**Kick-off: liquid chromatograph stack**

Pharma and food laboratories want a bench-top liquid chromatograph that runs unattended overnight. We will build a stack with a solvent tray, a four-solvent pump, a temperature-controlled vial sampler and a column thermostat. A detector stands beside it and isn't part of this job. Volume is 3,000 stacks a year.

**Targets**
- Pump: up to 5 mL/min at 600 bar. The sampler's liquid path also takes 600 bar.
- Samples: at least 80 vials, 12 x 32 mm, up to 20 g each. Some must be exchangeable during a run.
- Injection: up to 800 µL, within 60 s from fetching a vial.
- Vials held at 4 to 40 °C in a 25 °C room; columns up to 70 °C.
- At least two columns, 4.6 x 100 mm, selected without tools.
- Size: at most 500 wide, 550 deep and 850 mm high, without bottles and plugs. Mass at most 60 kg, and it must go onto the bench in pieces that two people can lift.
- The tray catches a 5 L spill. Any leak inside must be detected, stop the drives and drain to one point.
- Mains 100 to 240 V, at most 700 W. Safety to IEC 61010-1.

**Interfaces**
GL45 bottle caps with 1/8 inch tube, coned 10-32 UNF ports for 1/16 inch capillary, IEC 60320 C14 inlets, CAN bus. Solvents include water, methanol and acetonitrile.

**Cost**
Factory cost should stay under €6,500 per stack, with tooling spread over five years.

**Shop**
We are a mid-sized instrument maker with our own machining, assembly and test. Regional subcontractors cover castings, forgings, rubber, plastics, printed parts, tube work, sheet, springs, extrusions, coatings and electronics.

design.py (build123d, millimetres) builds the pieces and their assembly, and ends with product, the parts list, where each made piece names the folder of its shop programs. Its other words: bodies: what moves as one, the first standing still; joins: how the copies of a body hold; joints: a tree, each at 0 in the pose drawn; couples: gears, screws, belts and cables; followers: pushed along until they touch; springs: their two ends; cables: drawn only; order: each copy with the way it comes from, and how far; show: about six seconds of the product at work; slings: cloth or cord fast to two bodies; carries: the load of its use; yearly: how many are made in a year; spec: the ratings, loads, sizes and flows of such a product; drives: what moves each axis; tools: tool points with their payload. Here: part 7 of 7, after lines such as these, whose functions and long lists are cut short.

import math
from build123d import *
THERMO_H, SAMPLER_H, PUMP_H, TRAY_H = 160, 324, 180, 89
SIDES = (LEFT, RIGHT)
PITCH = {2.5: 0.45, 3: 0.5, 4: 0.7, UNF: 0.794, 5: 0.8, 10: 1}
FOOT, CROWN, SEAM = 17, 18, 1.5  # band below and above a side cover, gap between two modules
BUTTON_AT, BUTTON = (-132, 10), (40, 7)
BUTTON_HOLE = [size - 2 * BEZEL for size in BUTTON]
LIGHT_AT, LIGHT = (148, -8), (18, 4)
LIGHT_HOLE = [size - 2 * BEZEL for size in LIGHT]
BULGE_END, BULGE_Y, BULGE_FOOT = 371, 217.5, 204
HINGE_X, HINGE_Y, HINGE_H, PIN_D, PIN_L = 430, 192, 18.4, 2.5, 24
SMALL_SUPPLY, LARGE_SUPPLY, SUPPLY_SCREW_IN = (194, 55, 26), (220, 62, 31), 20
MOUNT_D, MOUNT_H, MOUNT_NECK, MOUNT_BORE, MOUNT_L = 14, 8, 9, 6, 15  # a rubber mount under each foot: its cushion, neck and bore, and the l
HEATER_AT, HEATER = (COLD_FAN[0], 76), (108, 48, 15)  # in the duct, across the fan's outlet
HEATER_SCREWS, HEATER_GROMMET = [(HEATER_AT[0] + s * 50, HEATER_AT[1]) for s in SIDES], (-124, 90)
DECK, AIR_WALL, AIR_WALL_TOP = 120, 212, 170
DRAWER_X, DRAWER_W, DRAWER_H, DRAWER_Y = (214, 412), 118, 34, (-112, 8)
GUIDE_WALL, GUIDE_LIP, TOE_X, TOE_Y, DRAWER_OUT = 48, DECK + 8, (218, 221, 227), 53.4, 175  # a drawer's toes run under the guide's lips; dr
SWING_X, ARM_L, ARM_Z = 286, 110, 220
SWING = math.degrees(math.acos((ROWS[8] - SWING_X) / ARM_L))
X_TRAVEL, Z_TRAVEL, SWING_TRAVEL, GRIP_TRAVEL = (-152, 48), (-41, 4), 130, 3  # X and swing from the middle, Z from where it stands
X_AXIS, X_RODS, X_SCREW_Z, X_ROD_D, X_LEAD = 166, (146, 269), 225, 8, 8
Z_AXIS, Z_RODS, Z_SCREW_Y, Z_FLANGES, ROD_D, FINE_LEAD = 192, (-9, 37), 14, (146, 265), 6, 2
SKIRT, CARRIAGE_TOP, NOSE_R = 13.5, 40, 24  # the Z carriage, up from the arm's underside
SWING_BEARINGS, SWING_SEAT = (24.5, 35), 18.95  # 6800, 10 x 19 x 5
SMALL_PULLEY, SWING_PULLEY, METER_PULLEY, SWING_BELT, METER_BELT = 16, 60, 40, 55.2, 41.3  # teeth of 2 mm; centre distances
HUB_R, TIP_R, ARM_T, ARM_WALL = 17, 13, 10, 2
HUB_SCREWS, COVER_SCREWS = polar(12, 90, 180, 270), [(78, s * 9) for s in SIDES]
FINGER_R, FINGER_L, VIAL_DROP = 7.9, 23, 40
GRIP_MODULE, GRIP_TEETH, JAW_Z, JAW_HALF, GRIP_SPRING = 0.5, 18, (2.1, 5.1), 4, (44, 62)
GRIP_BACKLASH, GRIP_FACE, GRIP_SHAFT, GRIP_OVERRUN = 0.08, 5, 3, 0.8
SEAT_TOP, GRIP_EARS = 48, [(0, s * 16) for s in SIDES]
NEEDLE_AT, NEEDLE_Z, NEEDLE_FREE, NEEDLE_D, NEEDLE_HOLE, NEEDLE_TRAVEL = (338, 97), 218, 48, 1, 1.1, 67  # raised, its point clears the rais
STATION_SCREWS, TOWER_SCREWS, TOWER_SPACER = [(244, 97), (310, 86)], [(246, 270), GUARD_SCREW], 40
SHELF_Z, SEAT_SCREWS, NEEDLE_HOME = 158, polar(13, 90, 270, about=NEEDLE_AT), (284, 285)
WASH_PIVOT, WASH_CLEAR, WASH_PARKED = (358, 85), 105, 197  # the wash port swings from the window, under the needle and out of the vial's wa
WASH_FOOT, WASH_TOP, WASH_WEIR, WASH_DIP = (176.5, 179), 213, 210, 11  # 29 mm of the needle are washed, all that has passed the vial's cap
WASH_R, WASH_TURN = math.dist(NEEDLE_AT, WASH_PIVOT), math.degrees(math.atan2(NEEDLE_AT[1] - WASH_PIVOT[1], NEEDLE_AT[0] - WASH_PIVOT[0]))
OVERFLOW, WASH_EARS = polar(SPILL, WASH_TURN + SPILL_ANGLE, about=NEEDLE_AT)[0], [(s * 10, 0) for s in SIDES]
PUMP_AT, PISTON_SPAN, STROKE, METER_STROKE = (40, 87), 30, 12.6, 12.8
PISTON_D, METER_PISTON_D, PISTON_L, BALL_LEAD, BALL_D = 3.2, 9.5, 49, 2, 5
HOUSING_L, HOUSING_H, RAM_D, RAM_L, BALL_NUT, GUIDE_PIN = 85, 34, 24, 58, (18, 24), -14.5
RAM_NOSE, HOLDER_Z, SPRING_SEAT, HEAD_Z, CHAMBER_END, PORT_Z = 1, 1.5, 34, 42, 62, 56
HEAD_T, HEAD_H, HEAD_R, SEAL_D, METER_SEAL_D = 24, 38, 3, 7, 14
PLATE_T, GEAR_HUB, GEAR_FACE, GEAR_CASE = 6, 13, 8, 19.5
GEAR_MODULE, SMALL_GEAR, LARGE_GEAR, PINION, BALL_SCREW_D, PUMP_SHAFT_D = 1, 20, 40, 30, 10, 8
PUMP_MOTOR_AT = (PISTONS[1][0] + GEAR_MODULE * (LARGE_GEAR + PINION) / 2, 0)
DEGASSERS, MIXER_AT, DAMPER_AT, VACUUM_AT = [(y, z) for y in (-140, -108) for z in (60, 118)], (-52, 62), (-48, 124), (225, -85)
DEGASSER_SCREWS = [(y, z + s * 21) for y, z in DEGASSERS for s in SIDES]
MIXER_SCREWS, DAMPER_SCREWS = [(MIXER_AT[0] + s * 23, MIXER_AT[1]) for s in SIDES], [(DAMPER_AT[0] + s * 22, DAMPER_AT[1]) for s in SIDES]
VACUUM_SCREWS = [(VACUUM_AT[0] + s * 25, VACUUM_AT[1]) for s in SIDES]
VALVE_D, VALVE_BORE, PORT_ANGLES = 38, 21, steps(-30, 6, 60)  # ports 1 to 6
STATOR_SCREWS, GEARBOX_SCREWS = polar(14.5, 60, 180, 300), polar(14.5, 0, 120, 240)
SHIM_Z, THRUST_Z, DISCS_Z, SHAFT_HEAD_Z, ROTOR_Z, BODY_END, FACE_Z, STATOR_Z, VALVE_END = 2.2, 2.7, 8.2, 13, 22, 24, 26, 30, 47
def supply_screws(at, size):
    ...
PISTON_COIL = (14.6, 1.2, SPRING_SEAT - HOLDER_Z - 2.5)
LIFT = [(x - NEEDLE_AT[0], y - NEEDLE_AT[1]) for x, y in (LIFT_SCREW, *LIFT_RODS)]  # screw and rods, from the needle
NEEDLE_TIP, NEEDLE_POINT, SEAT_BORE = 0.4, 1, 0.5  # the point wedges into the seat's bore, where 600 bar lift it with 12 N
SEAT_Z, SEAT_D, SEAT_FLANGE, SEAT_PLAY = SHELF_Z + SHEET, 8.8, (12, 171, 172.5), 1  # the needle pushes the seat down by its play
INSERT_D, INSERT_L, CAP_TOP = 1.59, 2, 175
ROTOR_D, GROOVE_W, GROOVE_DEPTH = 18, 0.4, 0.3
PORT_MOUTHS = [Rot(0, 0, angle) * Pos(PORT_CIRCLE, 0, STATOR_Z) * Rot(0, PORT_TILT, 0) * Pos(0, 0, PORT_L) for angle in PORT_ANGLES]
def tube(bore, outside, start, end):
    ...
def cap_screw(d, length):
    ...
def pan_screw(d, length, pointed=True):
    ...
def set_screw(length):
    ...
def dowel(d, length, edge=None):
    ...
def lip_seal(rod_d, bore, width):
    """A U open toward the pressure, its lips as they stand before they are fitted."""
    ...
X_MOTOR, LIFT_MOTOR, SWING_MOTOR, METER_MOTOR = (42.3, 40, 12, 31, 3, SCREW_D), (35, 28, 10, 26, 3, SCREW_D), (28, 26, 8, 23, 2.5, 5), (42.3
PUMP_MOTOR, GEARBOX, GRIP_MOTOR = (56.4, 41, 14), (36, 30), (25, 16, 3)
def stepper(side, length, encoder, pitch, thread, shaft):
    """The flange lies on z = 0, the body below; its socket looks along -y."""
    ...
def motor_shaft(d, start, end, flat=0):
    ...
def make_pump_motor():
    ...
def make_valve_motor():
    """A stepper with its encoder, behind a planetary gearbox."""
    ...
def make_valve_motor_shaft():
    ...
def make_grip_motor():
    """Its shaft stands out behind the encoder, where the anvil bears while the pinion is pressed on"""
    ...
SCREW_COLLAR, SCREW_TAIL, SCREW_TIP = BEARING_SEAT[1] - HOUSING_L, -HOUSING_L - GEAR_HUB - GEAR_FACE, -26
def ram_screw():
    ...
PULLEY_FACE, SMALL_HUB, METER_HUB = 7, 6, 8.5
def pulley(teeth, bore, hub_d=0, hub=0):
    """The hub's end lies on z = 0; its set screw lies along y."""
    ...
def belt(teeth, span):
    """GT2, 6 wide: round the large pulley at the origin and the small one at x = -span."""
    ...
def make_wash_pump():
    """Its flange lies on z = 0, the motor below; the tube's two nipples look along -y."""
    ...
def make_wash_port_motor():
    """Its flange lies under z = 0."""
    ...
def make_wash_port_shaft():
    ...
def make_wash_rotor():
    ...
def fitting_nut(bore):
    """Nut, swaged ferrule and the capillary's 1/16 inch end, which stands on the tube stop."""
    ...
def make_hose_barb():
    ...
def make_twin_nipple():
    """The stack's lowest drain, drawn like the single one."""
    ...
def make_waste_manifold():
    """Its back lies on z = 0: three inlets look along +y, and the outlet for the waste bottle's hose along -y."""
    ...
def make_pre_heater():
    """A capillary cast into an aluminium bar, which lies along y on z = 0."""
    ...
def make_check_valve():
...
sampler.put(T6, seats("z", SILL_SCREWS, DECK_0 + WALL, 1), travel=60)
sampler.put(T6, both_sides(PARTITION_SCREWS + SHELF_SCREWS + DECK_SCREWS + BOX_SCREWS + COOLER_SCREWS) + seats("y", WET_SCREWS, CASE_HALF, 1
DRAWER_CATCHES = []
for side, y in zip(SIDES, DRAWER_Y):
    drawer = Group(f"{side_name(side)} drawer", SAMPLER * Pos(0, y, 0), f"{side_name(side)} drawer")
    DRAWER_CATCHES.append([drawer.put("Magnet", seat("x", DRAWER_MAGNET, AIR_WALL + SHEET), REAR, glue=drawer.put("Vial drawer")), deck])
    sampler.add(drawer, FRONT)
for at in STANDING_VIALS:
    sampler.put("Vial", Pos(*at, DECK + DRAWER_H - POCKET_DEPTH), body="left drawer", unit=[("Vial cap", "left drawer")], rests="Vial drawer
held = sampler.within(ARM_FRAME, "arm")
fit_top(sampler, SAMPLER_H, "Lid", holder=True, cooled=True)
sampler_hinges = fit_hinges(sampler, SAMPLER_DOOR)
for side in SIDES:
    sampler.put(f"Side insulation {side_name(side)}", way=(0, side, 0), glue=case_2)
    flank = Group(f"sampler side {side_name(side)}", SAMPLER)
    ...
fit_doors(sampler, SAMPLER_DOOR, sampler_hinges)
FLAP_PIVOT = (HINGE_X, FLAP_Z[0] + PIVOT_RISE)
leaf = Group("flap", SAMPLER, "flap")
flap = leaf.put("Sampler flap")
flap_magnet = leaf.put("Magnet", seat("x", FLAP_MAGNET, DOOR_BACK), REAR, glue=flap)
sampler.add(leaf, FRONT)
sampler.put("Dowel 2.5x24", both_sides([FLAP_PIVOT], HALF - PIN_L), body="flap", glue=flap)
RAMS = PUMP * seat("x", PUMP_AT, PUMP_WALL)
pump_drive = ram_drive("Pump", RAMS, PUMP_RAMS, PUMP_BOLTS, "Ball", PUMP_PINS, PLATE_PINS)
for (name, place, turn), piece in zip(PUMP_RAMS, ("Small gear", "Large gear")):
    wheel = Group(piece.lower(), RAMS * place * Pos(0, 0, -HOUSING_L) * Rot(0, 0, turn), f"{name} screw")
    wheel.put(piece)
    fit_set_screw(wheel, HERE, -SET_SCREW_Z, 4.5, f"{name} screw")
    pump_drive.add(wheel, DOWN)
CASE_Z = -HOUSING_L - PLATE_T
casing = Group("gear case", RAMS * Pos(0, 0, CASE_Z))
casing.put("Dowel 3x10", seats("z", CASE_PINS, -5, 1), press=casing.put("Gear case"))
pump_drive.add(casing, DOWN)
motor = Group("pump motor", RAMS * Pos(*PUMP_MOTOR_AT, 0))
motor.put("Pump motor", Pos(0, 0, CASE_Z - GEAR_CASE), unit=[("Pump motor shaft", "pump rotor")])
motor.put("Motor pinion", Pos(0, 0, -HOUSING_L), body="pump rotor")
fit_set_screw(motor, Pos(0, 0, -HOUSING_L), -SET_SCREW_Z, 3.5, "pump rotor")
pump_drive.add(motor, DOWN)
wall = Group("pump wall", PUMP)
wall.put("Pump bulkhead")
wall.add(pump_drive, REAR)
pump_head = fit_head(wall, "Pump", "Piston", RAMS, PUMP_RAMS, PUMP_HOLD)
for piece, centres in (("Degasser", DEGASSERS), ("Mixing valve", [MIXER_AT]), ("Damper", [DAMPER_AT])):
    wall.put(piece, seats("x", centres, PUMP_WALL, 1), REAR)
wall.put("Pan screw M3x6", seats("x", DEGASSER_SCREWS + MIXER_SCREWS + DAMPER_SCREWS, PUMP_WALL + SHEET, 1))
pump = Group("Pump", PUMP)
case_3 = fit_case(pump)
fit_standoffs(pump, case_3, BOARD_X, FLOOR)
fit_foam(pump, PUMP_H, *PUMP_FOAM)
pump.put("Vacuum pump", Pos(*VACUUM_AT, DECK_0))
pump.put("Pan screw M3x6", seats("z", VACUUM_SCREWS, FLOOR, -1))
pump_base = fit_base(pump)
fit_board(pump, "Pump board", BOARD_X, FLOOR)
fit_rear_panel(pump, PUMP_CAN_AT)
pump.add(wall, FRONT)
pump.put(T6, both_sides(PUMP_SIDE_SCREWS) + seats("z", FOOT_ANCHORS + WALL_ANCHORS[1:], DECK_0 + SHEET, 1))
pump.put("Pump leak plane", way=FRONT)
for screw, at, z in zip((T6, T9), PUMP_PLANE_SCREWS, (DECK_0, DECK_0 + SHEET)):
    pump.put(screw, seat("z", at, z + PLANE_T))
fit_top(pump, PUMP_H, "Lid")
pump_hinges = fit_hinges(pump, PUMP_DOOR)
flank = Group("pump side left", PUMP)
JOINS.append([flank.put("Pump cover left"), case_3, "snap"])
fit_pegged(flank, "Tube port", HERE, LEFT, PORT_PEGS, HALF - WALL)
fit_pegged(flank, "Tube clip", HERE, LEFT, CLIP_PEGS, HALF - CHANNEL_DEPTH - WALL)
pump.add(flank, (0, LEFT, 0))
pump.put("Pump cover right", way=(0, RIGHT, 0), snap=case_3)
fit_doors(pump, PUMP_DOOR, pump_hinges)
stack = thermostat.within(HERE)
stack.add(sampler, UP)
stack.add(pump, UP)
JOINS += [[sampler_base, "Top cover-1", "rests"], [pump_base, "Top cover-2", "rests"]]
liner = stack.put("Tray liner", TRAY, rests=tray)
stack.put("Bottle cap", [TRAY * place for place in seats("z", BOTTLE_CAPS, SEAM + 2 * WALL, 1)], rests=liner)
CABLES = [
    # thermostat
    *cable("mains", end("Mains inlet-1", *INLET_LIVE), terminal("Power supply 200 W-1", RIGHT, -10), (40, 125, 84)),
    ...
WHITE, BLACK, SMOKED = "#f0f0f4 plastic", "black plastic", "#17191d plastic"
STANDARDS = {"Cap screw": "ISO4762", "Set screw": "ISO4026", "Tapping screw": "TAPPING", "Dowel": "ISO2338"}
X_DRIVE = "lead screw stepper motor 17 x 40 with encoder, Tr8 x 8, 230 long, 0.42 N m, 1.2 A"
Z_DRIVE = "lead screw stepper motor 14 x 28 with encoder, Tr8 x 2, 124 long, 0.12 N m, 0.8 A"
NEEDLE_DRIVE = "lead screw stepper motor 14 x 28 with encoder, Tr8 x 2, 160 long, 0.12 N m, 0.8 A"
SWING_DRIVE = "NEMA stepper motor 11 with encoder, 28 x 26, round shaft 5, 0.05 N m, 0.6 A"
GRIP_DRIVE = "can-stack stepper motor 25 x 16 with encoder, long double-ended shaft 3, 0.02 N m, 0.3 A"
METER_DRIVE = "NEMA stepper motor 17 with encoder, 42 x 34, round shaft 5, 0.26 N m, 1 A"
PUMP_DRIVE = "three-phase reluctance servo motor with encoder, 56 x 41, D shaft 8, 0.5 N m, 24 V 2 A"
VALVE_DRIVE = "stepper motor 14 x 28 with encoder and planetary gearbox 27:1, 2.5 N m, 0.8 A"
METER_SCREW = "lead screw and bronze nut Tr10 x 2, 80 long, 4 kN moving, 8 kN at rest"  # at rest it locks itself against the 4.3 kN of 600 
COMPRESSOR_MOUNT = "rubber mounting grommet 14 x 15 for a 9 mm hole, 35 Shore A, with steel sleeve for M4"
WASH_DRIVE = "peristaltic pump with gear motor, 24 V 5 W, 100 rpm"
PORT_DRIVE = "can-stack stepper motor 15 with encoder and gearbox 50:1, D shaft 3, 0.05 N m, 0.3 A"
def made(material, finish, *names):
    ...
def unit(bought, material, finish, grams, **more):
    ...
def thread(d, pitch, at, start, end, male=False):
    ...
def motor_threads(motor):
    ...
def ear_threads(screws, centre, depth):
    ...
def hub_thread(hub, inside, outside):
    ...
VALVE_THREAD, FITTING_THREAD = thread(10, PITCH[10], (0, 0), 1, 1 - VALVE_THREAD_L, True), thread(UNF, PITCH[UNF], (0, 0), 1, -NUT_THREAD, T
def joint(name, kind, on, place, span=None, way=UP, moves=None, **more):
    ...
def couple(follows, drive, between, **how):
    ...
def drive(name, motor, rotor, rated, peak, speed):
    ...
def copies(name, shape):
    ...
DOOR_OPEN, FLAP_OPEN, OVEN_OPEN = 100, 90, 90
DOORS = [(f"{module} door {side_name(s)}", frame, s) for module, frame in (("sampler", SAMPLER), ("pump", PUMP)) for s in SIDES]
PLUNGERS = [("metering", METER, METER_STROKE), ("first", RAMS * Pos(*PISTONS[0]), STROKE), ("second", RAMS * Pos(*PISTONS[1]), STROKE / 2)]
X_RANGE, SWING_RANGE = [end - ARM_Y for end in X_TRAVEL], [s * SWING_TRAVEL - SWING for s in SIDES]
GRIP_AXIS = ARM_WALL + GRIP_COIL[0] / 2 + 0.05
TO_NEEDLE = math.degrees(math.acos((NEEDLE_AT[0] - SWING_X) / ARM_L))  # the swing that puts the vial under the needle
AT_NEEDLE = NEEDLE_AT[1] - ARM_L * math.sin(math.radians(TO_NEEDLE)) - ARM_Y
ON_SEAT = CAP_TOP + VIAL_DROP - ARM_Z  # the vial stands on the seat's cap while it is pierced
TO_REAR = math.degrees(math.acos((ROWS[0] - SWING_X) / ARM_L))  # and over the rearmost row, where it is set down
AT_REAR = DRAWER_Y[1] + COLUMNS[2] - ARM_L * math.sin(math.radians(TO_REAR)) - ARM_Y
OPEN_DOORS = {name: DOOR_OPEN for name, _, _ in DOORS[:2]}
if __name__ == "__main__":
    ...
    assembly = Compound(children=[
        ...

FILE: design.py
        *copies("Swing motor", stepper(*SWING_MOTOR)),  # Swing motor
        *copies("Swing motor shaft", motor_shaft(5, -SWING_MOTOR[1], 25)),  # Swing motor shaft
        *copies("Grip motor", make_grip_motor()),  # Grip motor
        *copies("Grip motor shaft", motor_shaft(GRIP_SHAFT, -1 - sum(GRIP_MOTOR[1:]), SEAT_TOP - ARM_WALL - 0.3)),  # Grip motor shaft
        *copies("Metering motor", stepper(*METER_MOTOR)),  # Metering motor
        *copies("Metering motor shaft", motor_shaft(5, -METER_MOTOR[1], 24)),  # Metering motor shaft
        *copies("Pump motor", make_pump_motor()),  # Pump motor
        *copies("Pump motor shaft", motor_shaft(8, -PUMP_MOTOR[1], 24, flat=18)),  # Pump motor shaft
        *copies("Valve motor", make_valve_motor()),  # Valve motor
        *copies("Valve motor shaft", make_valve_motor_shaft()),  # Valve motor shaft
        *copies("Wash pump", make_wash_pump()),  # Wash pump
        *copies("Wash rotor", make_wash_rotor()),  # Wash rotor
        *copies("Wash port motor", make_wash_port_motor()),  # Wash port motor
        *copies("Wash port shaft", make_wash_port_shaft()),  # Wash port shaft
        *copies("Metering screw", ram_screw()),  # Metering screw
        *copies("Metering nut", tube(10, BALL_NUT[0], -RAM_L, BALL_NUT[1] - RAM_L)),  # Metering nut
        *copies("Ball screw", ram_screw()),  # Ball screw
        *copies("Ball nut", tube(10, BALL_NUT[0], -RAM_L, BALL_NUT[1] - RAM_L)),  # Ball nut
        *copies("Pulley 16", pulley(SMALL_PULLEY, 5, 13, SMALL_HUB)),  # Pulley 16
        *copies("Pulley 40", pulley(METER_PULLEY, 10, 15, METER_HUB)),  # Pulley 40
        *copies("Pulley 60", pulley(SWING_PULLEY, 12)),  # Pulley 60
        *copies("Swing belt", belt(SWING_PULLEY, SWING_BELT)),  # Swing belt
        *copies("Metering belt", belt(METER_PULLEY, METER_BELT)),  # Metering belt
        *copies("Finger sleeve", tube(PIN_D - 0.2, 4.5, 0, 7)),  # Finger sleeve
        *copies("Piston seal", lip_seal(PISTON_D, SEAL_D, 3)),  # Piston seal
        *copies("Metering seal", lip_seal(METER_PISTON_D, METER_SEAL_D, 3)),  # Metering seal
        *copies("Isolation seal", lip_seal(ROTOR_D, VALVE_BORE, BODY_END - ROTOR_Z - 0.1)),  # Isolation seal
        *copies("Pump piston", dowel(PISTON_D, PISTON_L, 0.2)),  # Pump piston
        *copies("Metering piston", dowel(METER_PISTON_D, PISTON_L, 0.3)),  # Metering piston
        *copies("Stator face", make_stator_face()),  # Stator face
        *copies("Plug", fitting_nut(0)),  # Plug
        *copies("Valve pin", dowel(PIN_D, 6)),  # Valve pin
        *copies("Fitting", fitting_nut(0.5)),  # Fitting
        *copies("Inlet valve", make_check_valve()),  # Inlet valve
        *copies("Outlet valve", make_check_valve()),  # Outlet valve
        *copies("Purge valve", make_purge_valve()),  # Purge valve
        *copies("Seat insert", tube(SEAT_BORE, INSERT_D, 0, INSERT_L)),  # Seat insert
        *copies("Hose barb", make_hose_barb()),  # Hose barb
        *copies("Twin nipple", make_twin_nipple()),  # Twin nipple
        *copies("Waste manifold", make_waste_manifold()),  # Waste manifold
        *copies("Pre-heater", make_pre_heater()),  # Pre-heater
        *copies("Degasser", make_degasser()),  # Degasser
        *copies("Mixing valve", make_mixing_valve()),  # Mixing valve
        *copies("Damper", make_damper()),  # Damper
        *copies("Vacuum pump", make_vacuum_pump()),  # Vacuum pump
        *copies("Column", make_column()),  # Column
        *copies("Column clip", make_column_clip()),  # Column clip
        *copies("Vial", make_vial()),  # Vial
        *copies("Vial cap", make_vial_cap()),  # Vial cap
        *copies("Bottle cap", make_bottle_cap()),  # Bottle cap
        *copies("Power supply 200 W", power_supply(*SMALL_SUPPLY)),  # Power supply 200 W
        *copies("Power supply 350 W", power_supply(*LARGE_SUPPLY)),  # Power supply 350 W
        *copies("Mains inlet", make_mains_inlet()),  # Mains inlet
        *copies("CAN socket", make_can_socket()),  # CAN socket
        *copies("Earth tag", make_earth_tag()),  # Earth tag
        *copies("Power button", panel_key(BUTTON, BUTTON_HOLE)),  # Power button
        *copies("Status light", panel_key(LIGHT, LIGHT_HOLE)),  # Status light
        *copies("Leak sensor", make_leak_sensor()),  # Leak sensor
        *copies("Flex junction", make_flex_junction()),  # Flex junction
        *copies("Light barrier", make_light_barrier()),  # Light barrier
        *copies("Door switch", make_door_switch()),  # Door switch
        *copies("Thermistor probe", dowel(4, PROBE_L)),  # Thermistor probe
        *copies("Thermal cut-out", dowel(4, PROBE_L)),  # Thermal cut-out
        *copies("Peltier element", make_peltier()),  # Peltier element
        *copies("Heater", make_heater()),  # Heater
        *copies("Fan", make_fan()),  # Fan
        *copies("Compressor", make_compressor()),  # Compressor
        *copies("Compressor mount", make_compressor_mount()),  # Compressor mount
        *copies("Mount sleeve", tube(4.3, MOUNT_BORE, 0, MOUNT_L)),  # Mount sleeve
        *copies("Condenser", make_condenser()),  # Condenser
        *copies("Evaporator", make_evaporator()),  # Evaporator
        *copies("Cap screw M2.5x6", cap_screw(2.5, 6)),  # Cap screw M2.5x6
        *copies("Cap screw M3x5", cap_screw(3, 5)),  # Cap screw M3x5
        *copies("Cap screw M3x8", cap_screw(3, 8)),  # Cap screw M3x8
        *copies("Cap screw M3x10", cap_screw(3, 10)),  # Cap screw M3x10
        *copies("Cap screw M3x12", cap_screw(3, 12)),  # Cap screw M3x12
        *copies("Cap screw M3x14", cap_screw(3, 14)),  # Cap screw M3x14
        *copies("Cap screw M3x20", cap_screw(3, 20)),  # Cap screw M3x20
        *copies("Cap screw M3x25", cap_screw(3, 25)),  # Cap screw M3x25
        *copies("Cap screw M4x10", cap_screw(4, 10)),  # Cap screw M4x10
        *copies("Cap screw M4x14", cap_screw(4, 14)),  # Cap screw M4x14
        *copies("Cap screw M4x20", cap_screw(4, 20)),  # Cap screw M4x20
        *copies("Cap screw M4x25", cap_screw(4, 25)),  # Cap screw M4x25
        *copies("Cap screw M4x30", cap_screw(4, 30)),  # Cap screw M4x30
        *copies("Cap screw M5x65", cap_screw(5, 65)),  # Cap screw M5x65
        *copies("Cap screw M5x70", cap_screw(5, 70)),  # Cap screw M5x70
        *copies("Dowel 2.5x16", dowel(2.5, 16)),  # Dowel 2.5x16
        *copies("Dowel 2.5x24", dowel(2.5, 24)),  # Dowel 2.5x24
        *copies("Dowel 2.5x32", dowel(2.5, 32)),  # Dowel 2.5x32
        *copies("Dowel 3x10", dowel(3, 10)),  # Dowel 3x10
        *copies("Dowel 4x12", dowel(4, 12)),  # Dowel 4x12
        *copies("Dowel 4x20", dowel(4, 20)),  # Dowel 4x20
        *copies("Set screw M3x4", set_screw(4)),  # Set screw M3x4
        *copies("Set screw M3x12", set_screw(12)),  # Set screw M3x12
        *copies("Tapping screw 2.2x6.5", pan_screw(2.2, 6.5)),  # Tapping screw 2.2x6.5
        *copies("Tapping screw 2.2x9.5", pan_screw(2.2, 9.5)),  # Tapping screw 2.2x9.5
        *copies("Tapping screw 2.9x6.5", pan_screw(2.9, 6.5)),  # Tapping screw 2.9x6.5
        *copies("Tapping screw 2.9x9.5", pan_screw(2.9, 9.5)),  # Tapping screw 2.9x9.5
    ])

product = {
    "name": "Liquid chromatograph stack with vial sampler",
    "yearly": 3000,
    "pieces": {
        **made("PC-ABS", WHITE, "Pump cover left", "Pump cover right", "Sampler cover left", "Sampler cover right", "Thermostat cover left", "Thermostat cover right",
               "Rear blank", "Front blank", "Tube clip", "Tray", "Short rail", "Long rail", "Sampler flap", "Shelf sill", "Thermostat frame", "Thermostat door", "Drain holder", "Vial guard"),
        **made("PP-GF30", WHITE, "Base", "Top cover", "Drain nipple", "Wash port", "Pump leak plane", "Sampler leak plane"),  # all that solvent wets
        **made("PP-GF30", BLACK, "Controller holder", "Seat cap"),
        **made("PC-ABS", BLACK, "Tower cover", "Arm", "Arm cover"),
        **made("PC", SMOKED, "Pump pane left", "Pump pane right", "Sampler pane left", "Sampler pane right", "Side window"),
        **made("PP", BLACK, "Tube port", "Tray liner"),
        **made("PBT-GF30", BLACK, "Vial drawer", "Oven gutter", "Z carriage"),
        **made("acetal (POM)", WHITE, "Door hinge", "Jaw", "X stop"),
        **made("foam", "dark grey foam", "Pump foam", "Thermostat foam", "Cold box", "Air duct", "Oven liner", "Air baffle", "Duct mat", "Deck insulation", "Lid insulation",
               "Partition insulation", "Side insulation left", "Side insulation right", "Door insulation", "Valve collar", "Box gasket"),
        **made("galvanised steel DX51D", "zinc steel", "Pump case", "Sampler case", "Thermostat case", "Lid", "Thermostat lid", "Pump rear panel", "Thermostat rear panel", "Thermostat bulkhead",
               "Valve bracket", "Drive foot", "Door striker"),
        **made("stainless steel 304", "stainless steel", "Pump bulkhead", "Partition", "Shelf wall", "Wet wall", "Drawer guide", "Transport frame", "Needle frame", "Pump bearing plate",
               "Metering bearing plate", "Grip spring", "Piston spring", "Metering spring", "Seat spring"),
        **made("stainless steel 304", "chrome", "Electronics box", "Cooler box"),
        **made("stainless steel 430", "stainless steel", "Deck"),
        **made("stainless steel 316", "stainless steel", "Pump head", "Metering head", "Stator head", "Needle", "Needle head", "Needle seat"),
        **made("stainless steel 303", "stainless steel", "Valve shaft", "Stator ring", "Swing spindle"),
        **made("stainless steel 420", "stainless steel", "Piston holder", "Metering holder"),
        **made("hardened shaft steel", "bright steel", "X rod", "Z rod", "Needle rod"),
        **made("aluminium 6061-T6", "aluminium", "Z stop", "Pulley spacer", "Valve body", "Grip motor seat", "Pump spring housing", "Metering spring housing"),
        **made("aluminium 6063-T6", "aluminium", "X carriage", "Needle arm", "Pump drive housing", "Metering drive housing", "Thermal block", "Heat sink"),
        **made("aluminium A380", "aluminium", "Gear case"),
        **made("phosphor bronze", "bronze", "Ram", "Piston guide", "Metering guide"),
        **made("steel C45", "blackened steel", "Small gear", "Motor pinion"),
        **made("brass C360", "brass", "Large gear", "Grip pinion"),
        **made("FR4", "green plastic", "Pump board", "Sampler board", "Thermostat board"),
        "Bearing 7000 inner": unit("angular contact ball bearing 7000, 10 x 26 x 8, sealed", "bearing steel", "bright steel", 7),
        "Bearing 7000 outer": unit("angular contact ball bearing 7000, 10 x 26 x 8, sealed", "bearing steel", "bright steel", 12),
        "Bearing 6800 inner": {"bought": "BEARING 6800"},
        "Bearing 6800 outer": {"bought": "BEARING 6800"},
        "Lock nut": {"bought": "ISO10511 M4"},
        "Washer M3": {"bought": "ISO7089 M3"},
        "Washer M4": unit("large washer ISO 7093, 4.3 x 12 x 1", "steel", "zinc steel", 0.8),
        "Stud": {"bought": "STUD M4x12"},
        "Long stud": {"bought": "STUD M4x25"},
        "Door stay": unit("polyester webbing strap 10 x 1.2 with two eyelets, 130 apart, 1 kN", "polyester webbing", "black fabric", 1.5, flexible=True),
        "Standoff": {"bought": "STANDOFF M3x8"},
        "Ball": {"bought": "BALL 5"},
        "Magnet": {"bought": "MAGNET 6x3"},
        "Pan screw M3x6": {"bought": "ISO7045 M3x6"},
        "Fan screw": unit("self-tapping fan screw 5 x 10", "steel", "zinc steel", 1.5, threads=[thread(5, -1.6, (0, 0), 0, -10, True)]),
        "Bush 6": unit("flanged plain bush 6 x 8 x 4, flange 12, plastic", "filled pa6 with solid lubricant", "dark grey plastic", 0.22),
        "Bush 8": unit("flanged plain bush 8 x 10 x 10, flange 15, plastic", "filled pa6 with solid lubricant", "dark grey plastic", 0.55),
        "Disc spring": unit("disc spring DIN 2093 A, 20 x 10.2 x 1.1, 1400 N", "stainless spring steel 301", "stainless steel", 2),
        "Shim": unit("shim ring DIN 988, 13 x 19, chosen from 0.2 to 1 thick", "stainless steel 304", "stainless steel", 0.6),
        "Shaft bush": unit("sintered bronze bush 3 x 5 x 4", "sintered bronze", "bronze", 0.35),
        "Thrust bearing race": unit("thrust ball bearing F10-18M, 10 x 18 x 5.5", "stainless steel 440C", "bright steel", 2.5),
        "Thrust bearing cage": unit("thrust ball bearing F10-18M, 10 x 18 x 5.5", "stainless steel 440C", "bright steel", 3),
        "Small grommet": unit("rubber grommet for a 14 mm hole, 14 x 10, 1.2 mm panel", "rubber", "black rubber", 0.6, flexible=True),
        "Push-on ring": unit("push-on retaining clip for a 3 mm stud", "stainless spring steel 301", "stainless steel", 0.06, flexible=True),
        "Grooved pin 2.5x24": unit("grooved pin DIN 1475, 2.5 x 24", "stainless steel 303", "stainless steel", 0.9),
        "Grooved pin 2.5x32": unit("grooved pin DIN 1474, 2.5 x 32", "stainless steel 303", "stainless steel", 1.2),
        "Tower spacer": unit("aluminium round spacer M3 x 40, threaded, outside 6", "aluminium 6061", "aluminium", 2.4, threads=[thread(3, PITCH[3], (0, 0), 0, TOWER_SPACER)]),
        "Grommet": unit("rubber grommet for a 26 mm hole, 26 x 21, 1.2 mm panel", "rubber", "black rubber", 2.5, flexible=True),
        "X motor": unit(X_DRIVE, "laminated steel", "black paint", 300, threads=motor_threads(X_MOTOR)),
        "X screw": unit(X_DRIVE, "stainless steel 304", "bright steel", 80),
        "X nut": unit(X_DRIVE, "brass", "brass", 14),
        "Z motor": unit(Z_DRIVE, "laminated steel", "black paint", 140, threads=motor_threads(LIFT_MOTOR)),
        "Z screw": unit(Z_DRIVE, "stainless steel 304", "bright steel", 45),
        "Z nut": unit(Z_DRIVE, "brass", "brass", 14),
        "Needle motor": unit(NEEDLE_DRIVE, "laminated steel", "black paint", 140, threads=motor_threads(LIFT_MOTOR)),
        "Needle screw": unit(NEEDLE_DRIVE, "stainless steel 304", "bright steel", 55),
        "Needle nut": unit(NEEDLE_DRIVE, "brass", "brass", 14),
        "Swing motor": unit(SWING_DRIVE, "laminated steel", "black paint", 100, threads=motor_threads(SWING_MOTOR)),
        "Swing motor shaft": unit(SWING_DRIVE, "stainless steel 303", "bright steel", 8),
        "Grip motor": unit(GRIP_DRIVE, "steel", "zinc steel", 35),
        "Grip motor shaft": unit(GRIP_DRIVE, "stainless steel 303", "bright steel", 4),
        "Metering motor": unit(METER_DRIVE, "laminated steel", "black paint", 240, threads=motor_threads(METER_MOTOR)),
        "Metering motor shaft": unit(METER_DRIVE, "stainless steel 303", "bright steel", 8),
        "Pump motor": unit(PUMP_DRIVE, "laminated steel", "black paint", 650),
        "Pump motor shaft": unit(PUMP_DRIVE, "steel", "bright steel", 24),
        "Valve motor": unit(VALVE_DRIVE, "steel", "black paint", 320, threads=[thread(3, PITCH[3], at, 0, -6) for at in GEARBOX_SCREWS]),
        "Valve motor shaft": unit(VALVE_DRIVE, "steel", "bright steel", 8),
        "Wash pump": unit(WASH_DRIVE, "pa6", "black plastic", 95),
        "Wash rotor": unit(WASH_DRIVE, "acetal (POM)", WHITE, 8),
        "Wash port motor": unit(PORT_DRIVE, "steel", "zinc steel", 16, threads=[thread(2.5, PITCH[2.5], at, 0, -5) for at in WASH_EARS]),
        "Wash port shaft": unit(PORT_DRIVE, "stainless steel 303", "bright steel", 1.2),
        "Metering screw": unit(METER_SCREW, "steel", "bright steel", 45),
        "Metering nut": unit(METER_SCREW, "bronze", "bronze", 38),
        "Ball screw": unit("ball screw and nut 10 x 2, 80 long, 2.4 kN", "bearing steel", "bright steel", 45),
        "Ball nut": unit("ball screw and nut 10 x 2, 80 long, 2.4 kN", "bearing steel", "bright steel", 30),
        "Pulley 16": unit("timing pulley GT2, 16 teeth, 6 mm belt, bore 5", "aluminium 6061", "aluminium", 3.3, threads=[hub_thread(SMALL_HUB, 2.5, 6.5)]),
        "Pulley 40": unit("timing pulley GT2, 40 teeth, 6 mm belt, bore 10", "aluminium 6061", "aluminium", 13, threads=[hub_thread(METER_HUB, 5, 7.5)]),
        "Pulley 60": unit("timing pulley GT2, 60 teeth, 6 mm belt, bore 12, no hub, 3 x M3", "aluminium 6061", "aluminium", 25, threads=[thread(3, PITCH[3], at, 0, PULLEY_FACE + 2) for at in HUB_SCREWS]),
        "Swing belt": unit("timing belt round-tooth 2 mm, 6 wide, endless, 190 long, 95 teeth", "rubber", "black rubber", 1.4, flexible=True),
        "Metering belt": unit("timing belt round-tooth 2 mm, 6 wide, endless, 140 long, 70 teeth", "rubber", "black rubber", 1.1, flexible=True),
        "Finger sleeve": unit("silicone sleeve 2.3 x 4.5 x 7", "silicone", "#d9d4c4 rubber", 0.1, flexible=True),
        "Piston seal": unit("spring-energised lip seal 3.2 x 7 x 3, 600 bar", "PTFE", BLACK, 0.15, flexible=True),
        "Metering seal": unit("spring-energised lip seal 9.5 x 14 x 3, 600 bar", "PTFE", BLACK, 0.4, flexible=True),
        "Isolation seal": unit("spring-energised lip seal 18 x 21 x 1.9", "PTFE", WHITE, 0.3, flexible=True),
        "Pump piston": unit("sapphire piston 3.2 x 49", "sapphire", "clear", 1.6),
        "Metering piston": unit("sapphire piston 9.5 x 49", "sapphire", "clear", 14),
        "Stator face": unit("ceramic stator face for a six-port valve, 600 bar", "ceramic", WHITE, 5),
        "Rotor seal": unit("lapped PEEK rotor seal with three grooves for a six-port valve, 600 bar", "PEEK", "#b8a58a plastic", 1.3),
        "Plug": unit("blanking plug for a coned 10-32 UNF port, 1000 bar", "stainless steel 316", "stainless steel", 2.4, threads=[FITTING_THREAD]),
        "Valve pin": unit("dowel pin ISO 2338, 2.5 x 6, stainless A4", "stainless steel 316", "stainless steel", 0.23),
        "Fitting": unit("capillary fitting 10-32 UNF with ferrule, on its 1/16 inch tube end, 1000 bar", "stainless steel 316", "stainless steel", 2, threads=[FITTING_THREAD]),
        "Inlet valve": unit("ruby ball inlet check valve, opens toward its thread, M10 x 1 with PEEK sealing cap, 600 bar", "stainless steel 316", "stainless steel", 24, threads=[VALVE_THREAD]),
        "Outlet valve": unit("ruby ball outlet check valve, opens away from its thread, M10 x 1 with PEEK sealing cap, 600 bar", "stainless steel 316", "stainless steel", 24, threads=[VALVE_THREAD]),
        "Purge valve": unit("purge valve with frit, M10 x 1 with PEEK sealing cap, 600 bar", "stainless steel 316", BLACK, 35, threads=[VALVE_THREAD]),
        "Seat insert": unit("PEEK capillary 1/16 inch, bore 0.5, cut to 2 long", "PEEK", "#b8a58a plastic", 0.005),
        "Hose barb": unit("press-in hose barb for 1.6 bore tube, stem 2.5", "stainless steel 316", "stainless steel", 0.2),
        "Twin nipple": unit("Y hose nipple, stem 6, two outlets 5", "PP-GF30", WHITE, 1),
        "Waste manifold": unit("waste manifold with two pegs, three inlets, outlet 7 for the waste bottle's hose", "PP", WHITE, 4),
        "Pre-heater": unit("eluent heat exchanger 3 microlitres, capillary cast in aluminium, 70 x 8 x 8, 1000 bar", "aluminium", "aluminium", 12),
        "Degasser": unit("vacuum degasser chamber 1.5 mL", "PPS", BLACK, 110, threads=ear_threads(DEGASSER_SCREWS[:2], DEGASSERS[0], -8)),
        "Mixing valve": unit("four-way proportioning solenoid valve, 4 x 24 V 3 W", "PEEK", "#b8a58a plastic", 260, threads=ear_threads(MIXER_SCREWS, MIXER_AT, -8)),
        "Damper": unit("pulse damper with pressure sensor, 600 bar, 3.3 V", "stainless steel 316", "stainless steel", 750, threads=ear_threads(DAMPER_SCREWS, DAMPER_AT, -8)),
        "Vacuum pump": unit("diaphragm vacuum pump 24 V 5 W", "PPS", BLACK, 260, threads=ear_threads(VACUUM_SCREWS, VACUUM_AT, 7)),
        "Column": unit("HPLC column 4.6 x 100 with end fittings", "stainless steel 316", "stainless steel", 42),
        "Column clip": unit("spring clip for a 1/4 inch column", "stainless spring steel 301", "stainless steel", 1.7, flexible=True),
        "Vial": unit("vial 12 x 32, 2 mL, with screw cap", "glass", "clear", 2.3, prop=True),
        "Vial cap": unit("vial 12 x 32, 2 mL, with screw cap", "PP", "blue plastic", 0.4, prop=True),
        "Bottle cap": unit("bottle cap GL45 with a port for 1/8 inch tube", "PP", WHITE, 18),
        "Power supply 200 W": unit("enclosed power supply 100-240 V to 24 V 200 W, 8.4 A, 194 x 55 x 26", "aluminium", "aluminium", 470, threads=ear_threads(supply_screws((0, 0), SMALL_SUPPLY), (0, 0), 6)),
        "Power supply 350 W": unit("enclosed power supply 100-240 V to 24 V 350 W, 14.6 A, 220 x 62 x 31", "aluminium", "aluminium", 680, threads=ear_threads(supply_screws((0, 0), LARGE_SUPPLY), (0, 0), 6)),
        "Mains inlet": unit("IEC appliance inlet with switch and fuse, C14, 10 A, snap-in, 1.2 mm", "pa6", BLACK, 28),
        "CAN socket": unit("twin RJ45 panel socket with shroud, snap-in", "pa6", BLACK, 16),
        "Earth tag": unit("earth tag M4 with crimp barrel, 1.5 mm2", "copper", "tin", 0.8),
        "Power button": unit("lit push button 40 x 7, 3.3 V, snap-in", "PC", "light grey plastic", 5),
        "Status light": unit("LED light bar 18 x 4, 24 V 0.5 W, snap-in", "PC", "green plastic", 1.5),
        "Leak sensor": unit("self-heated thermistor leak sensor 100 ohm, 3.3 V", "PP", BLACK, 2),
        "Flex junction": unit("self-adhesive flat cable junction, 26 ways to 5 sockets", "pa6", BLACK, 6),
        "Light barrier": unit("reflective light barrier, 3.3 V, with a screw ear", "PC", BLACK, 1),
        "Door switch": unit("sealed snap-action switch with pin plunger and leads, 19.8 x 6.4 x 10.2, 24 V 3 A", "pbt, glass-filled", BLACK, 2),
        "Thermistor probe": unit("thermistor probe 10 k, 4 x 16", "stainless steel 304", "stainless steel", 1.2),
        "Thermal cut-out": unit("thermal cut-out 105 C, 10 A, 4 x 16", "brass", "tin", 1.2),
        "Peltier element": unit("Peltier element 40 x 40 x 4, 12 V 2 A", "ceramic", WHITE, 22),
        "Heater": unit("self-limiting finned PTC air heater 24 V 50 W, 70 C, with thermal fuse", "aluminium", "aluminium", 110, threads=ear_threads(HEATER_SCREWS, HEATER_AT, 6)),
        "Fan": unit("axial fan 80 x 80 x 25, 24 V 2.4 W, 64 m3/h", "pbt, glass-filled", BLACK, 74),
        "Compressor": unit("hermetic compressor with driver, 24 V 90 W", "steel", "black paint", 2300),
        "Compressor mount": unit(COMPRESSOR_MOUNT, "rubber", "black rubber", 1.5, flexible=True),
        "Mount sleeve": unit(COMPRESSOR_MOUNT, "steel", "zinc steel", 1.6),
        "Condenser": unit("finned condenser coil 112 x 112 x 32", "aluminium", "aluminium", 420),
        "Evaporator": unit("finned evaporator coil 155 x 88 x 26, with drip pan", "aluminium", "aluminium", 420),

        **{name: {"bought": name.replace(kind, standard)} for kind, standard in STANDARDS.items() for name in PLACES if name.startswith(kind)},
    },
    "bodies": BODIES,
    "joins": JOINS,
    "joints": [
        joint("x carriage", "slide", "frame", X_FRAME * Pos(X_AXIS, 0, X_RODS[0]), X_RANGE, (0, 1, 0), after={"arm": -SWING}),
        joint("z carriage", "slide", "x carriage", X_FRAME * Pos(Z_AXIS, Z_RODS[0], ARM_Z + CARRIAGE_TOP), list(Z_TRAVEL)),
        joint("arm", "hinge", "z carriage", Z_FRAME * Pos(0, 0, SWING_BEARINGS[1]), SWING_RANGE, after={"x carriage": sum(X_RANGE) / 2}),
        joint("jaw", "slide", "arm", ARM_FRAME * Pos(ARM_L / 2, 0, GRIP_AXIS), [0, GRIP_TRAVEL], REAR),
        joint("needle", "slide", "frame", NEEDLE_FRAME * Pos(*LIFT[1]), [0, NEEDLE_TRAVEL]),
        joint("needle seat", "slide", "frame", SAMPLER * Pos(*NEEDLE_AT, SEAT_Z), [-SEAT_PLAY, SEAT_PLAY]),
        joint("wash port", "hinge", "frame", SAMPLER * Pos(*WASH_PIVOT, SHELF_Z), [0, WASH_CLEAR], DOWN, after={"needle": NEEDLE_TRAVEL}),
        joint("x rotor", "hinge", "frame", SAMPLER * X_ROTOR, way=DOWN),
        joint("z rotor", "hinge", "x carriage", X_FRAME * Z_ROTOR),
        joint("swing rotor", "hinge", "z carriage", Z_FRAME * SWING_ROTOR, way=DOWN),
        joint("grip rotor", "hinge", "arm", ARM_FRAME * Pos(0, 0, SEAT_TOP + 4)),
        joint("needle rotor", "hinge", "frame", SAMPLER * LIFT_ROTOR),
        *[joint(name, "slide", "frame", place, [-stroke / 2, stroke / 2]) for name, place, stroke in PLUNGERS],
        *[joint(f"{name} screw", "hinge", "frame", place * Pos(0, 0, SCREW_COLLAR)) for name, place, _ in PLUNGERS],
        *[joint(f"{name} piston", "slide", "frame", place * Pos(0, 0, HEAD_Z), [-stroke / 2, stroke / 2]) for name, place, stroke in PLUNGERS],
        joint("metering rotor", "hinge", "frame", METER * METER_ROTOR, way=DOWN),
        joint("pump rotor", "hinge", "frame", RAMS * Pos(*PUMP_MOTOR_AT, CASE_Z - GEAR_CASE)),
        joint("injection valve", "hinge", "frame", INJECTION_VALVE, [0, 60]),
        joint("column valve", "hinge", "frame", COLUMN_VALVE, [0, 60]),
        joint("wash rotor", "hinge", "frame", SAMPLER * WASH),
        *[joint(name, "hinge", "frame", frame * Pos(HINGE_X, s * HINGE_Y, PUMP_H - CROWN), [0, DOOR_OPEN], (0, 0, s), holds_by=DOOR_CATCHES[name]) for name, frame, s in DOORS],
        joint("flap", "hinge", "frame", SAMPLER * seat("y", FLAP_PIVOT, 0), [0, FLAP_OPEN], holds_by=[flap_magnet, deck]),
        joint("thermostat door", "hinge", "frame", seat("y", OVEN_PIVOT, 0), [0, OVEN_OPEN], holds_by=[oven_magnet, striker]),
        *[joint(f"{side_name(s)} drawer", "slide", "frame", SAMPLER * Pos(DRAWER_X[1], y, DECK), [0, DRAWER_OUT], FRONT, comes_out=True, lifts_off=True, after=OPEN_DOORS, holds_by=catch)
          for s, y, catch in zip(SIDES, DRAWER_Y, DRAWER_CATCHES)],
    ],
    "couples": [
        couple("x rotor", "x carriage", ["X screw-1", "X nut-1"], ratio=-360 / X_LEAD, unit=True),
        couple("z rotor", "z carriage", ["Z screw-1", "Z nut-1"], ratio=-360 / FINE_LEAD, unit=True),
        couple("needle rotor", "needle", ["Needle screw-1", "Needle nut-1"], ratio=-360 / FINE_LEAD, unit=True),
        couple("swing rotor", "arm", ["Pulley 16-1", "Pulley 60-1"], belt="Swing belt-1"),
        couple("grip rotor", "jaw", ["Grip pinion-1", jaw], ratio=-360 / (math.pi * GRIP_MODULE * GRIP_TEETH)),
        couple("metering screw", "metering", ["Metering screw-1", "Metering nut-1"], ratio=-360 / BALL_LEAD, unit=True),
        couple("metering rotor", "metering screw", ["Pulley 16-2", "Pulley 40-1"], belt="Metering belt-1"),
        couple("first screw", "first", ["Ball screw-1", "Ball nut-1"], ratio=-360 / BALL_LEAD, unit=True),
        couple("second screw", "first screw", ["Large gear-1", "Small gear-1"], ratio=-SMALL_GEAR / LARGE_GEAR),
        couple("second", "second screw", ["Ball nut-2", "Ball screw-2"], ratio=-BALL_LEAD / 360, unit=True),
        couple("pump rotor", "second screw", ["Motor pinion-1", "Large gear-1"], ratio=-LARGE_GEAR / PINION),
    ],
    "followers": [
        {"joint": "needle seat", "between": [seat_insert, needle], "toward": 1},
        *[{"joint": f"{name} piston", "between": [foot, f"Ball-{k}"], "toward": -1}
          for k, ((name, _, _), foot) in enumerate(zip(PLUNGERS, ("Metering holder-1", "Piston holder-1", "Piston holder-2")), 1)],
    ],
    "slings": [[f"Door stay-{k}", "frame", "thermostat door"] for k in (1, 2)],
    "springs": [
        {"copy": "Grip spring-1", "from": ["arm", spot(ARM_FRAME, (GRIP_SPRING[0], 0, GRIP_AXIS))], "to": ["jaw", spot(ARM_FRAME, (GRIP_SPRING[1], 0, GRIP_AXIS))]},
        {"copy": "Seat spring-1", "from": ["frame", spot(SAMPLER, (*NEEDLE_AT, SEAT_Z))], "to": ["needle seat", spot(SAMPLER, (*NEEDLE_AT, SEAT_FLANGE[1]))]},
        *[{"copy": spring, "from": ["frame", spot(place, (0, 0, SPRING_SEAT))], "to": [f"{name} piston", spot(place, (0, 0, SPRING_SEAT - PISTON_COIL[2]))]}
          for (name, place, _), spring in zip(PLUNGERS, ("Metering spring-1", "Piston spring-1", "Piston spring-2"))],
    ],
    "drives": [
        drive("x carriage", "X motor-1", "X screw-1", 50, 90, 80),
        drive("z carriage", "Z motor-1", "Z screw-1", 55, 100, 20),
        drive("arm", "Swing motor-1", "Swing motor shaft-1", 0.09, 0.17, 180),
        drive("jaw", "Grip motor-1", "Grip motor shaft-1", 2.5, 4, 20),
        drive("needle", "Needle motor-1", "Needle screw-1", 55, 100, 20),  # stalled, 66 N reach the needle, which buckles at 83
        drive("metering", "Metering motor-1", "Metering motor shaft-1", 300, 580, 2),  # it moves only while the valve holds the pressure off
        drive("first", "Pump motor-1", "Pump motor shaft-1", 600, 900, 42),
        drive("column valve", "Valve motor-1", "Valve motor shaft-1", 1.5, 2.5, 120),
        drive("injection valve", "Valve motor-2", "Valve motor shaft-2", 1.5, 2.5, 120),
        drive("wash rotor", "Wash pump-1", "Wash rotor-1", 0.1, 0.2, 600),
        drive("wash port", "Wash port motor-1", "Wash port shaft-1", 0.03, 0.05, 180),
    ],
    "tools": [{"on": arm, "at": spot(ARM_FRAME, (ARM_L, 0, -FINGER_L)), "payload_kg": 0.02}],
    # Each module: mains 100 to 240 V through the inlet's switch and 4 A fuse to its supply; earth by a stud of its own; a CAN socket. Pump and thermostat, the bus's ends, terminate it.
    # 24 V rail from that supply: pump 8.4 A (3.5 drawn), sampler 14.6 A (7.3 drawn), thermostat 8.4 A (4.5 drawn). 3.3 V rail, 0.5 A, from each board's converter.
    # All boards: power button and leak sensor on inputs, status light on a low-side switch, each on a socket of its name. The button and a wet leak sensor disable every driver through the controller.
    # Plugs that fit each other have the same pins: 24 V loads XH 2, sensors XH 3, CAN XH 4, steppers XH 8, thermistors PH 2, button PH 3, Peltiers XA 2, cut-outs XA 3, supply VH 2, compressor VH 3, door switches PA 2.
    # Pump board: motor 2 A on a bridge for each phase, with its encoder ("motor"); four solenoids ("mixer"), vacuum pump and fan on low-side switches; pressure sensor on an analog input.
    # Sampler board: a chopper bridge and encoder inputs each for X 1.2 A, needle 0.8 A, metering 1 A, valve 0.8 A and wash port 0.3 A, on sockets of those names;
    #   the same for Z 0.8 A, swing 0.6 A and grip 0.3 A, with Z and swing home, through the flat cable ("arm"); X, needle and metering home and both drawers on inputs;
    #   wash pump, heater and the cooler's two fans on low-side switches, the box's fan always on; the cooler's probe on an analog input;
    #   compressor 3.8 A, with a speed line to its own driver. No axis has a brake: the vertical screws lock themselves.
    #   The bridges of X, Z, swing, grip, needle and wash port take their 24 V through both door switches in series ("doors"), with a soft start behind them;
    #   an open door cuts it without the controller, which sees the line dead and homes again once both doors are shut.
    #   Homing: needle up, wash port clear, Z up; X away from the side that the swing's barrier says the arm points to; the swing to its barrier's edge; X home.
    #   If a door was open during a run, a needle on its seat stays there, with the wash port parked, until the valve next turns for an injection; only the arm homes.
    #   The needle leaves its seat only once the valve's encoder has counted 60 degrees; the arm goes down only to a drawer that is home.
    # Thermostat board: a 2 A bridge for each pair of Peltiers, in series with its cut-out; two probes on analog inputs; valve 0.8 A on a chopper bridge, with its encoder; two fans on low-side switches.
    "cables": CABLES,
    "order": stack.steps,
    # The doors stand open here only to give a view: in use, their switches would stop arm, needle and wash port.
    "show": [
        {"move": {name: DOOR_OPEN for name, _, _ in DOORS}, "seconds": 0.8},
        {"move": {"arm": TO_NEEDLE - SWING, "needle": NEEDLE_TRAVEL, "injection valve": 60, "first": STROKE / 2}, "seconds": 0.6},
        {"move": {"wash port": WASH_CLEAR, "first": 0}, "seconds": 0.4},
        {"move": {"x carriage": AT_NEEDLE, "first": -STROKE / 2}, "seconds": 0.9},
        {"move": {"z carriage": ON_SEAT, "needle": 10, "first": STROKE / 2}, "seconds": 0.5},
        {"move": {"metering": -METER_STROKE / 2, "first": -STROKE / 2}, "seconds": 0.5},
        {"move": {"z carriage": 0, "needle": NEEDLE_TRAVEL, "first": STROKE / 2}, "seconds": 0.5},
        {"move": {"x carriage": AT_REAR, "first": -STROKE / 2}, "seconds": 0.7},
        {"move": {"arm": TO_REAR - SWING, "wash port": WASH_PARKED - WASH_TURN, "first": 0}, "seconds": 0.5},
        {"move": {"z carriage": Z_TRAVEL[0], "needle": WASH_DIP, "wash rotor": 360, "first": STROKE / 2}, "seconds": 0.6},
        {"move": {"jaw": GRIP_TRAVEL, "needle": NEEDLE_TRAVEL, "first": -STROKE / 2}, "seconds": 0.4},
        {"move": {"wash port": 0, "first": 0}, "seconds": 0.3},
        {"move": {"needle": 0, "first": STROKE / 2}, "seconds": 0.4},
        {"move": {"injection valve": 0, "column valve": 60, "metering": METER_STROKE / 2, "first": 0}, "seconds": 0.4},
    ],
    "carries": [{"on": [liner], "newtons": 120}],  # four full glass bottles of 1 litre and two of 2
    "spec": {
        "size": [None, 2 * BULGE_Y, None],
        "grams": 53000,
        "volts": 230,
        "watts": 580,
        "hot": {"Heater-1": 70, **{name: 85 for name in [*(f"Peltier element-{k}" for k in (1, 2, 3, 4)), "Pre-heater-1", "Pre-heater-2"]}},
        "loads": [{"in": "Pump head-1", "bar": 600}, {"in": "Metering head-1", "bar": 600}],
        "flows": [{"of": "water", "bar": 600, "in": spot(INJECTION_VALVE * PORT_MOUTHS[0], (0, 0, -11)), "out": spot(INJECTION_VALVE * PORT_MOUTHS[1], (0, 0, -11)),
                   "open": {"injection valve": 0}, "shut": {"injection valve": 60}, "bore": 0.3}],
    },
}
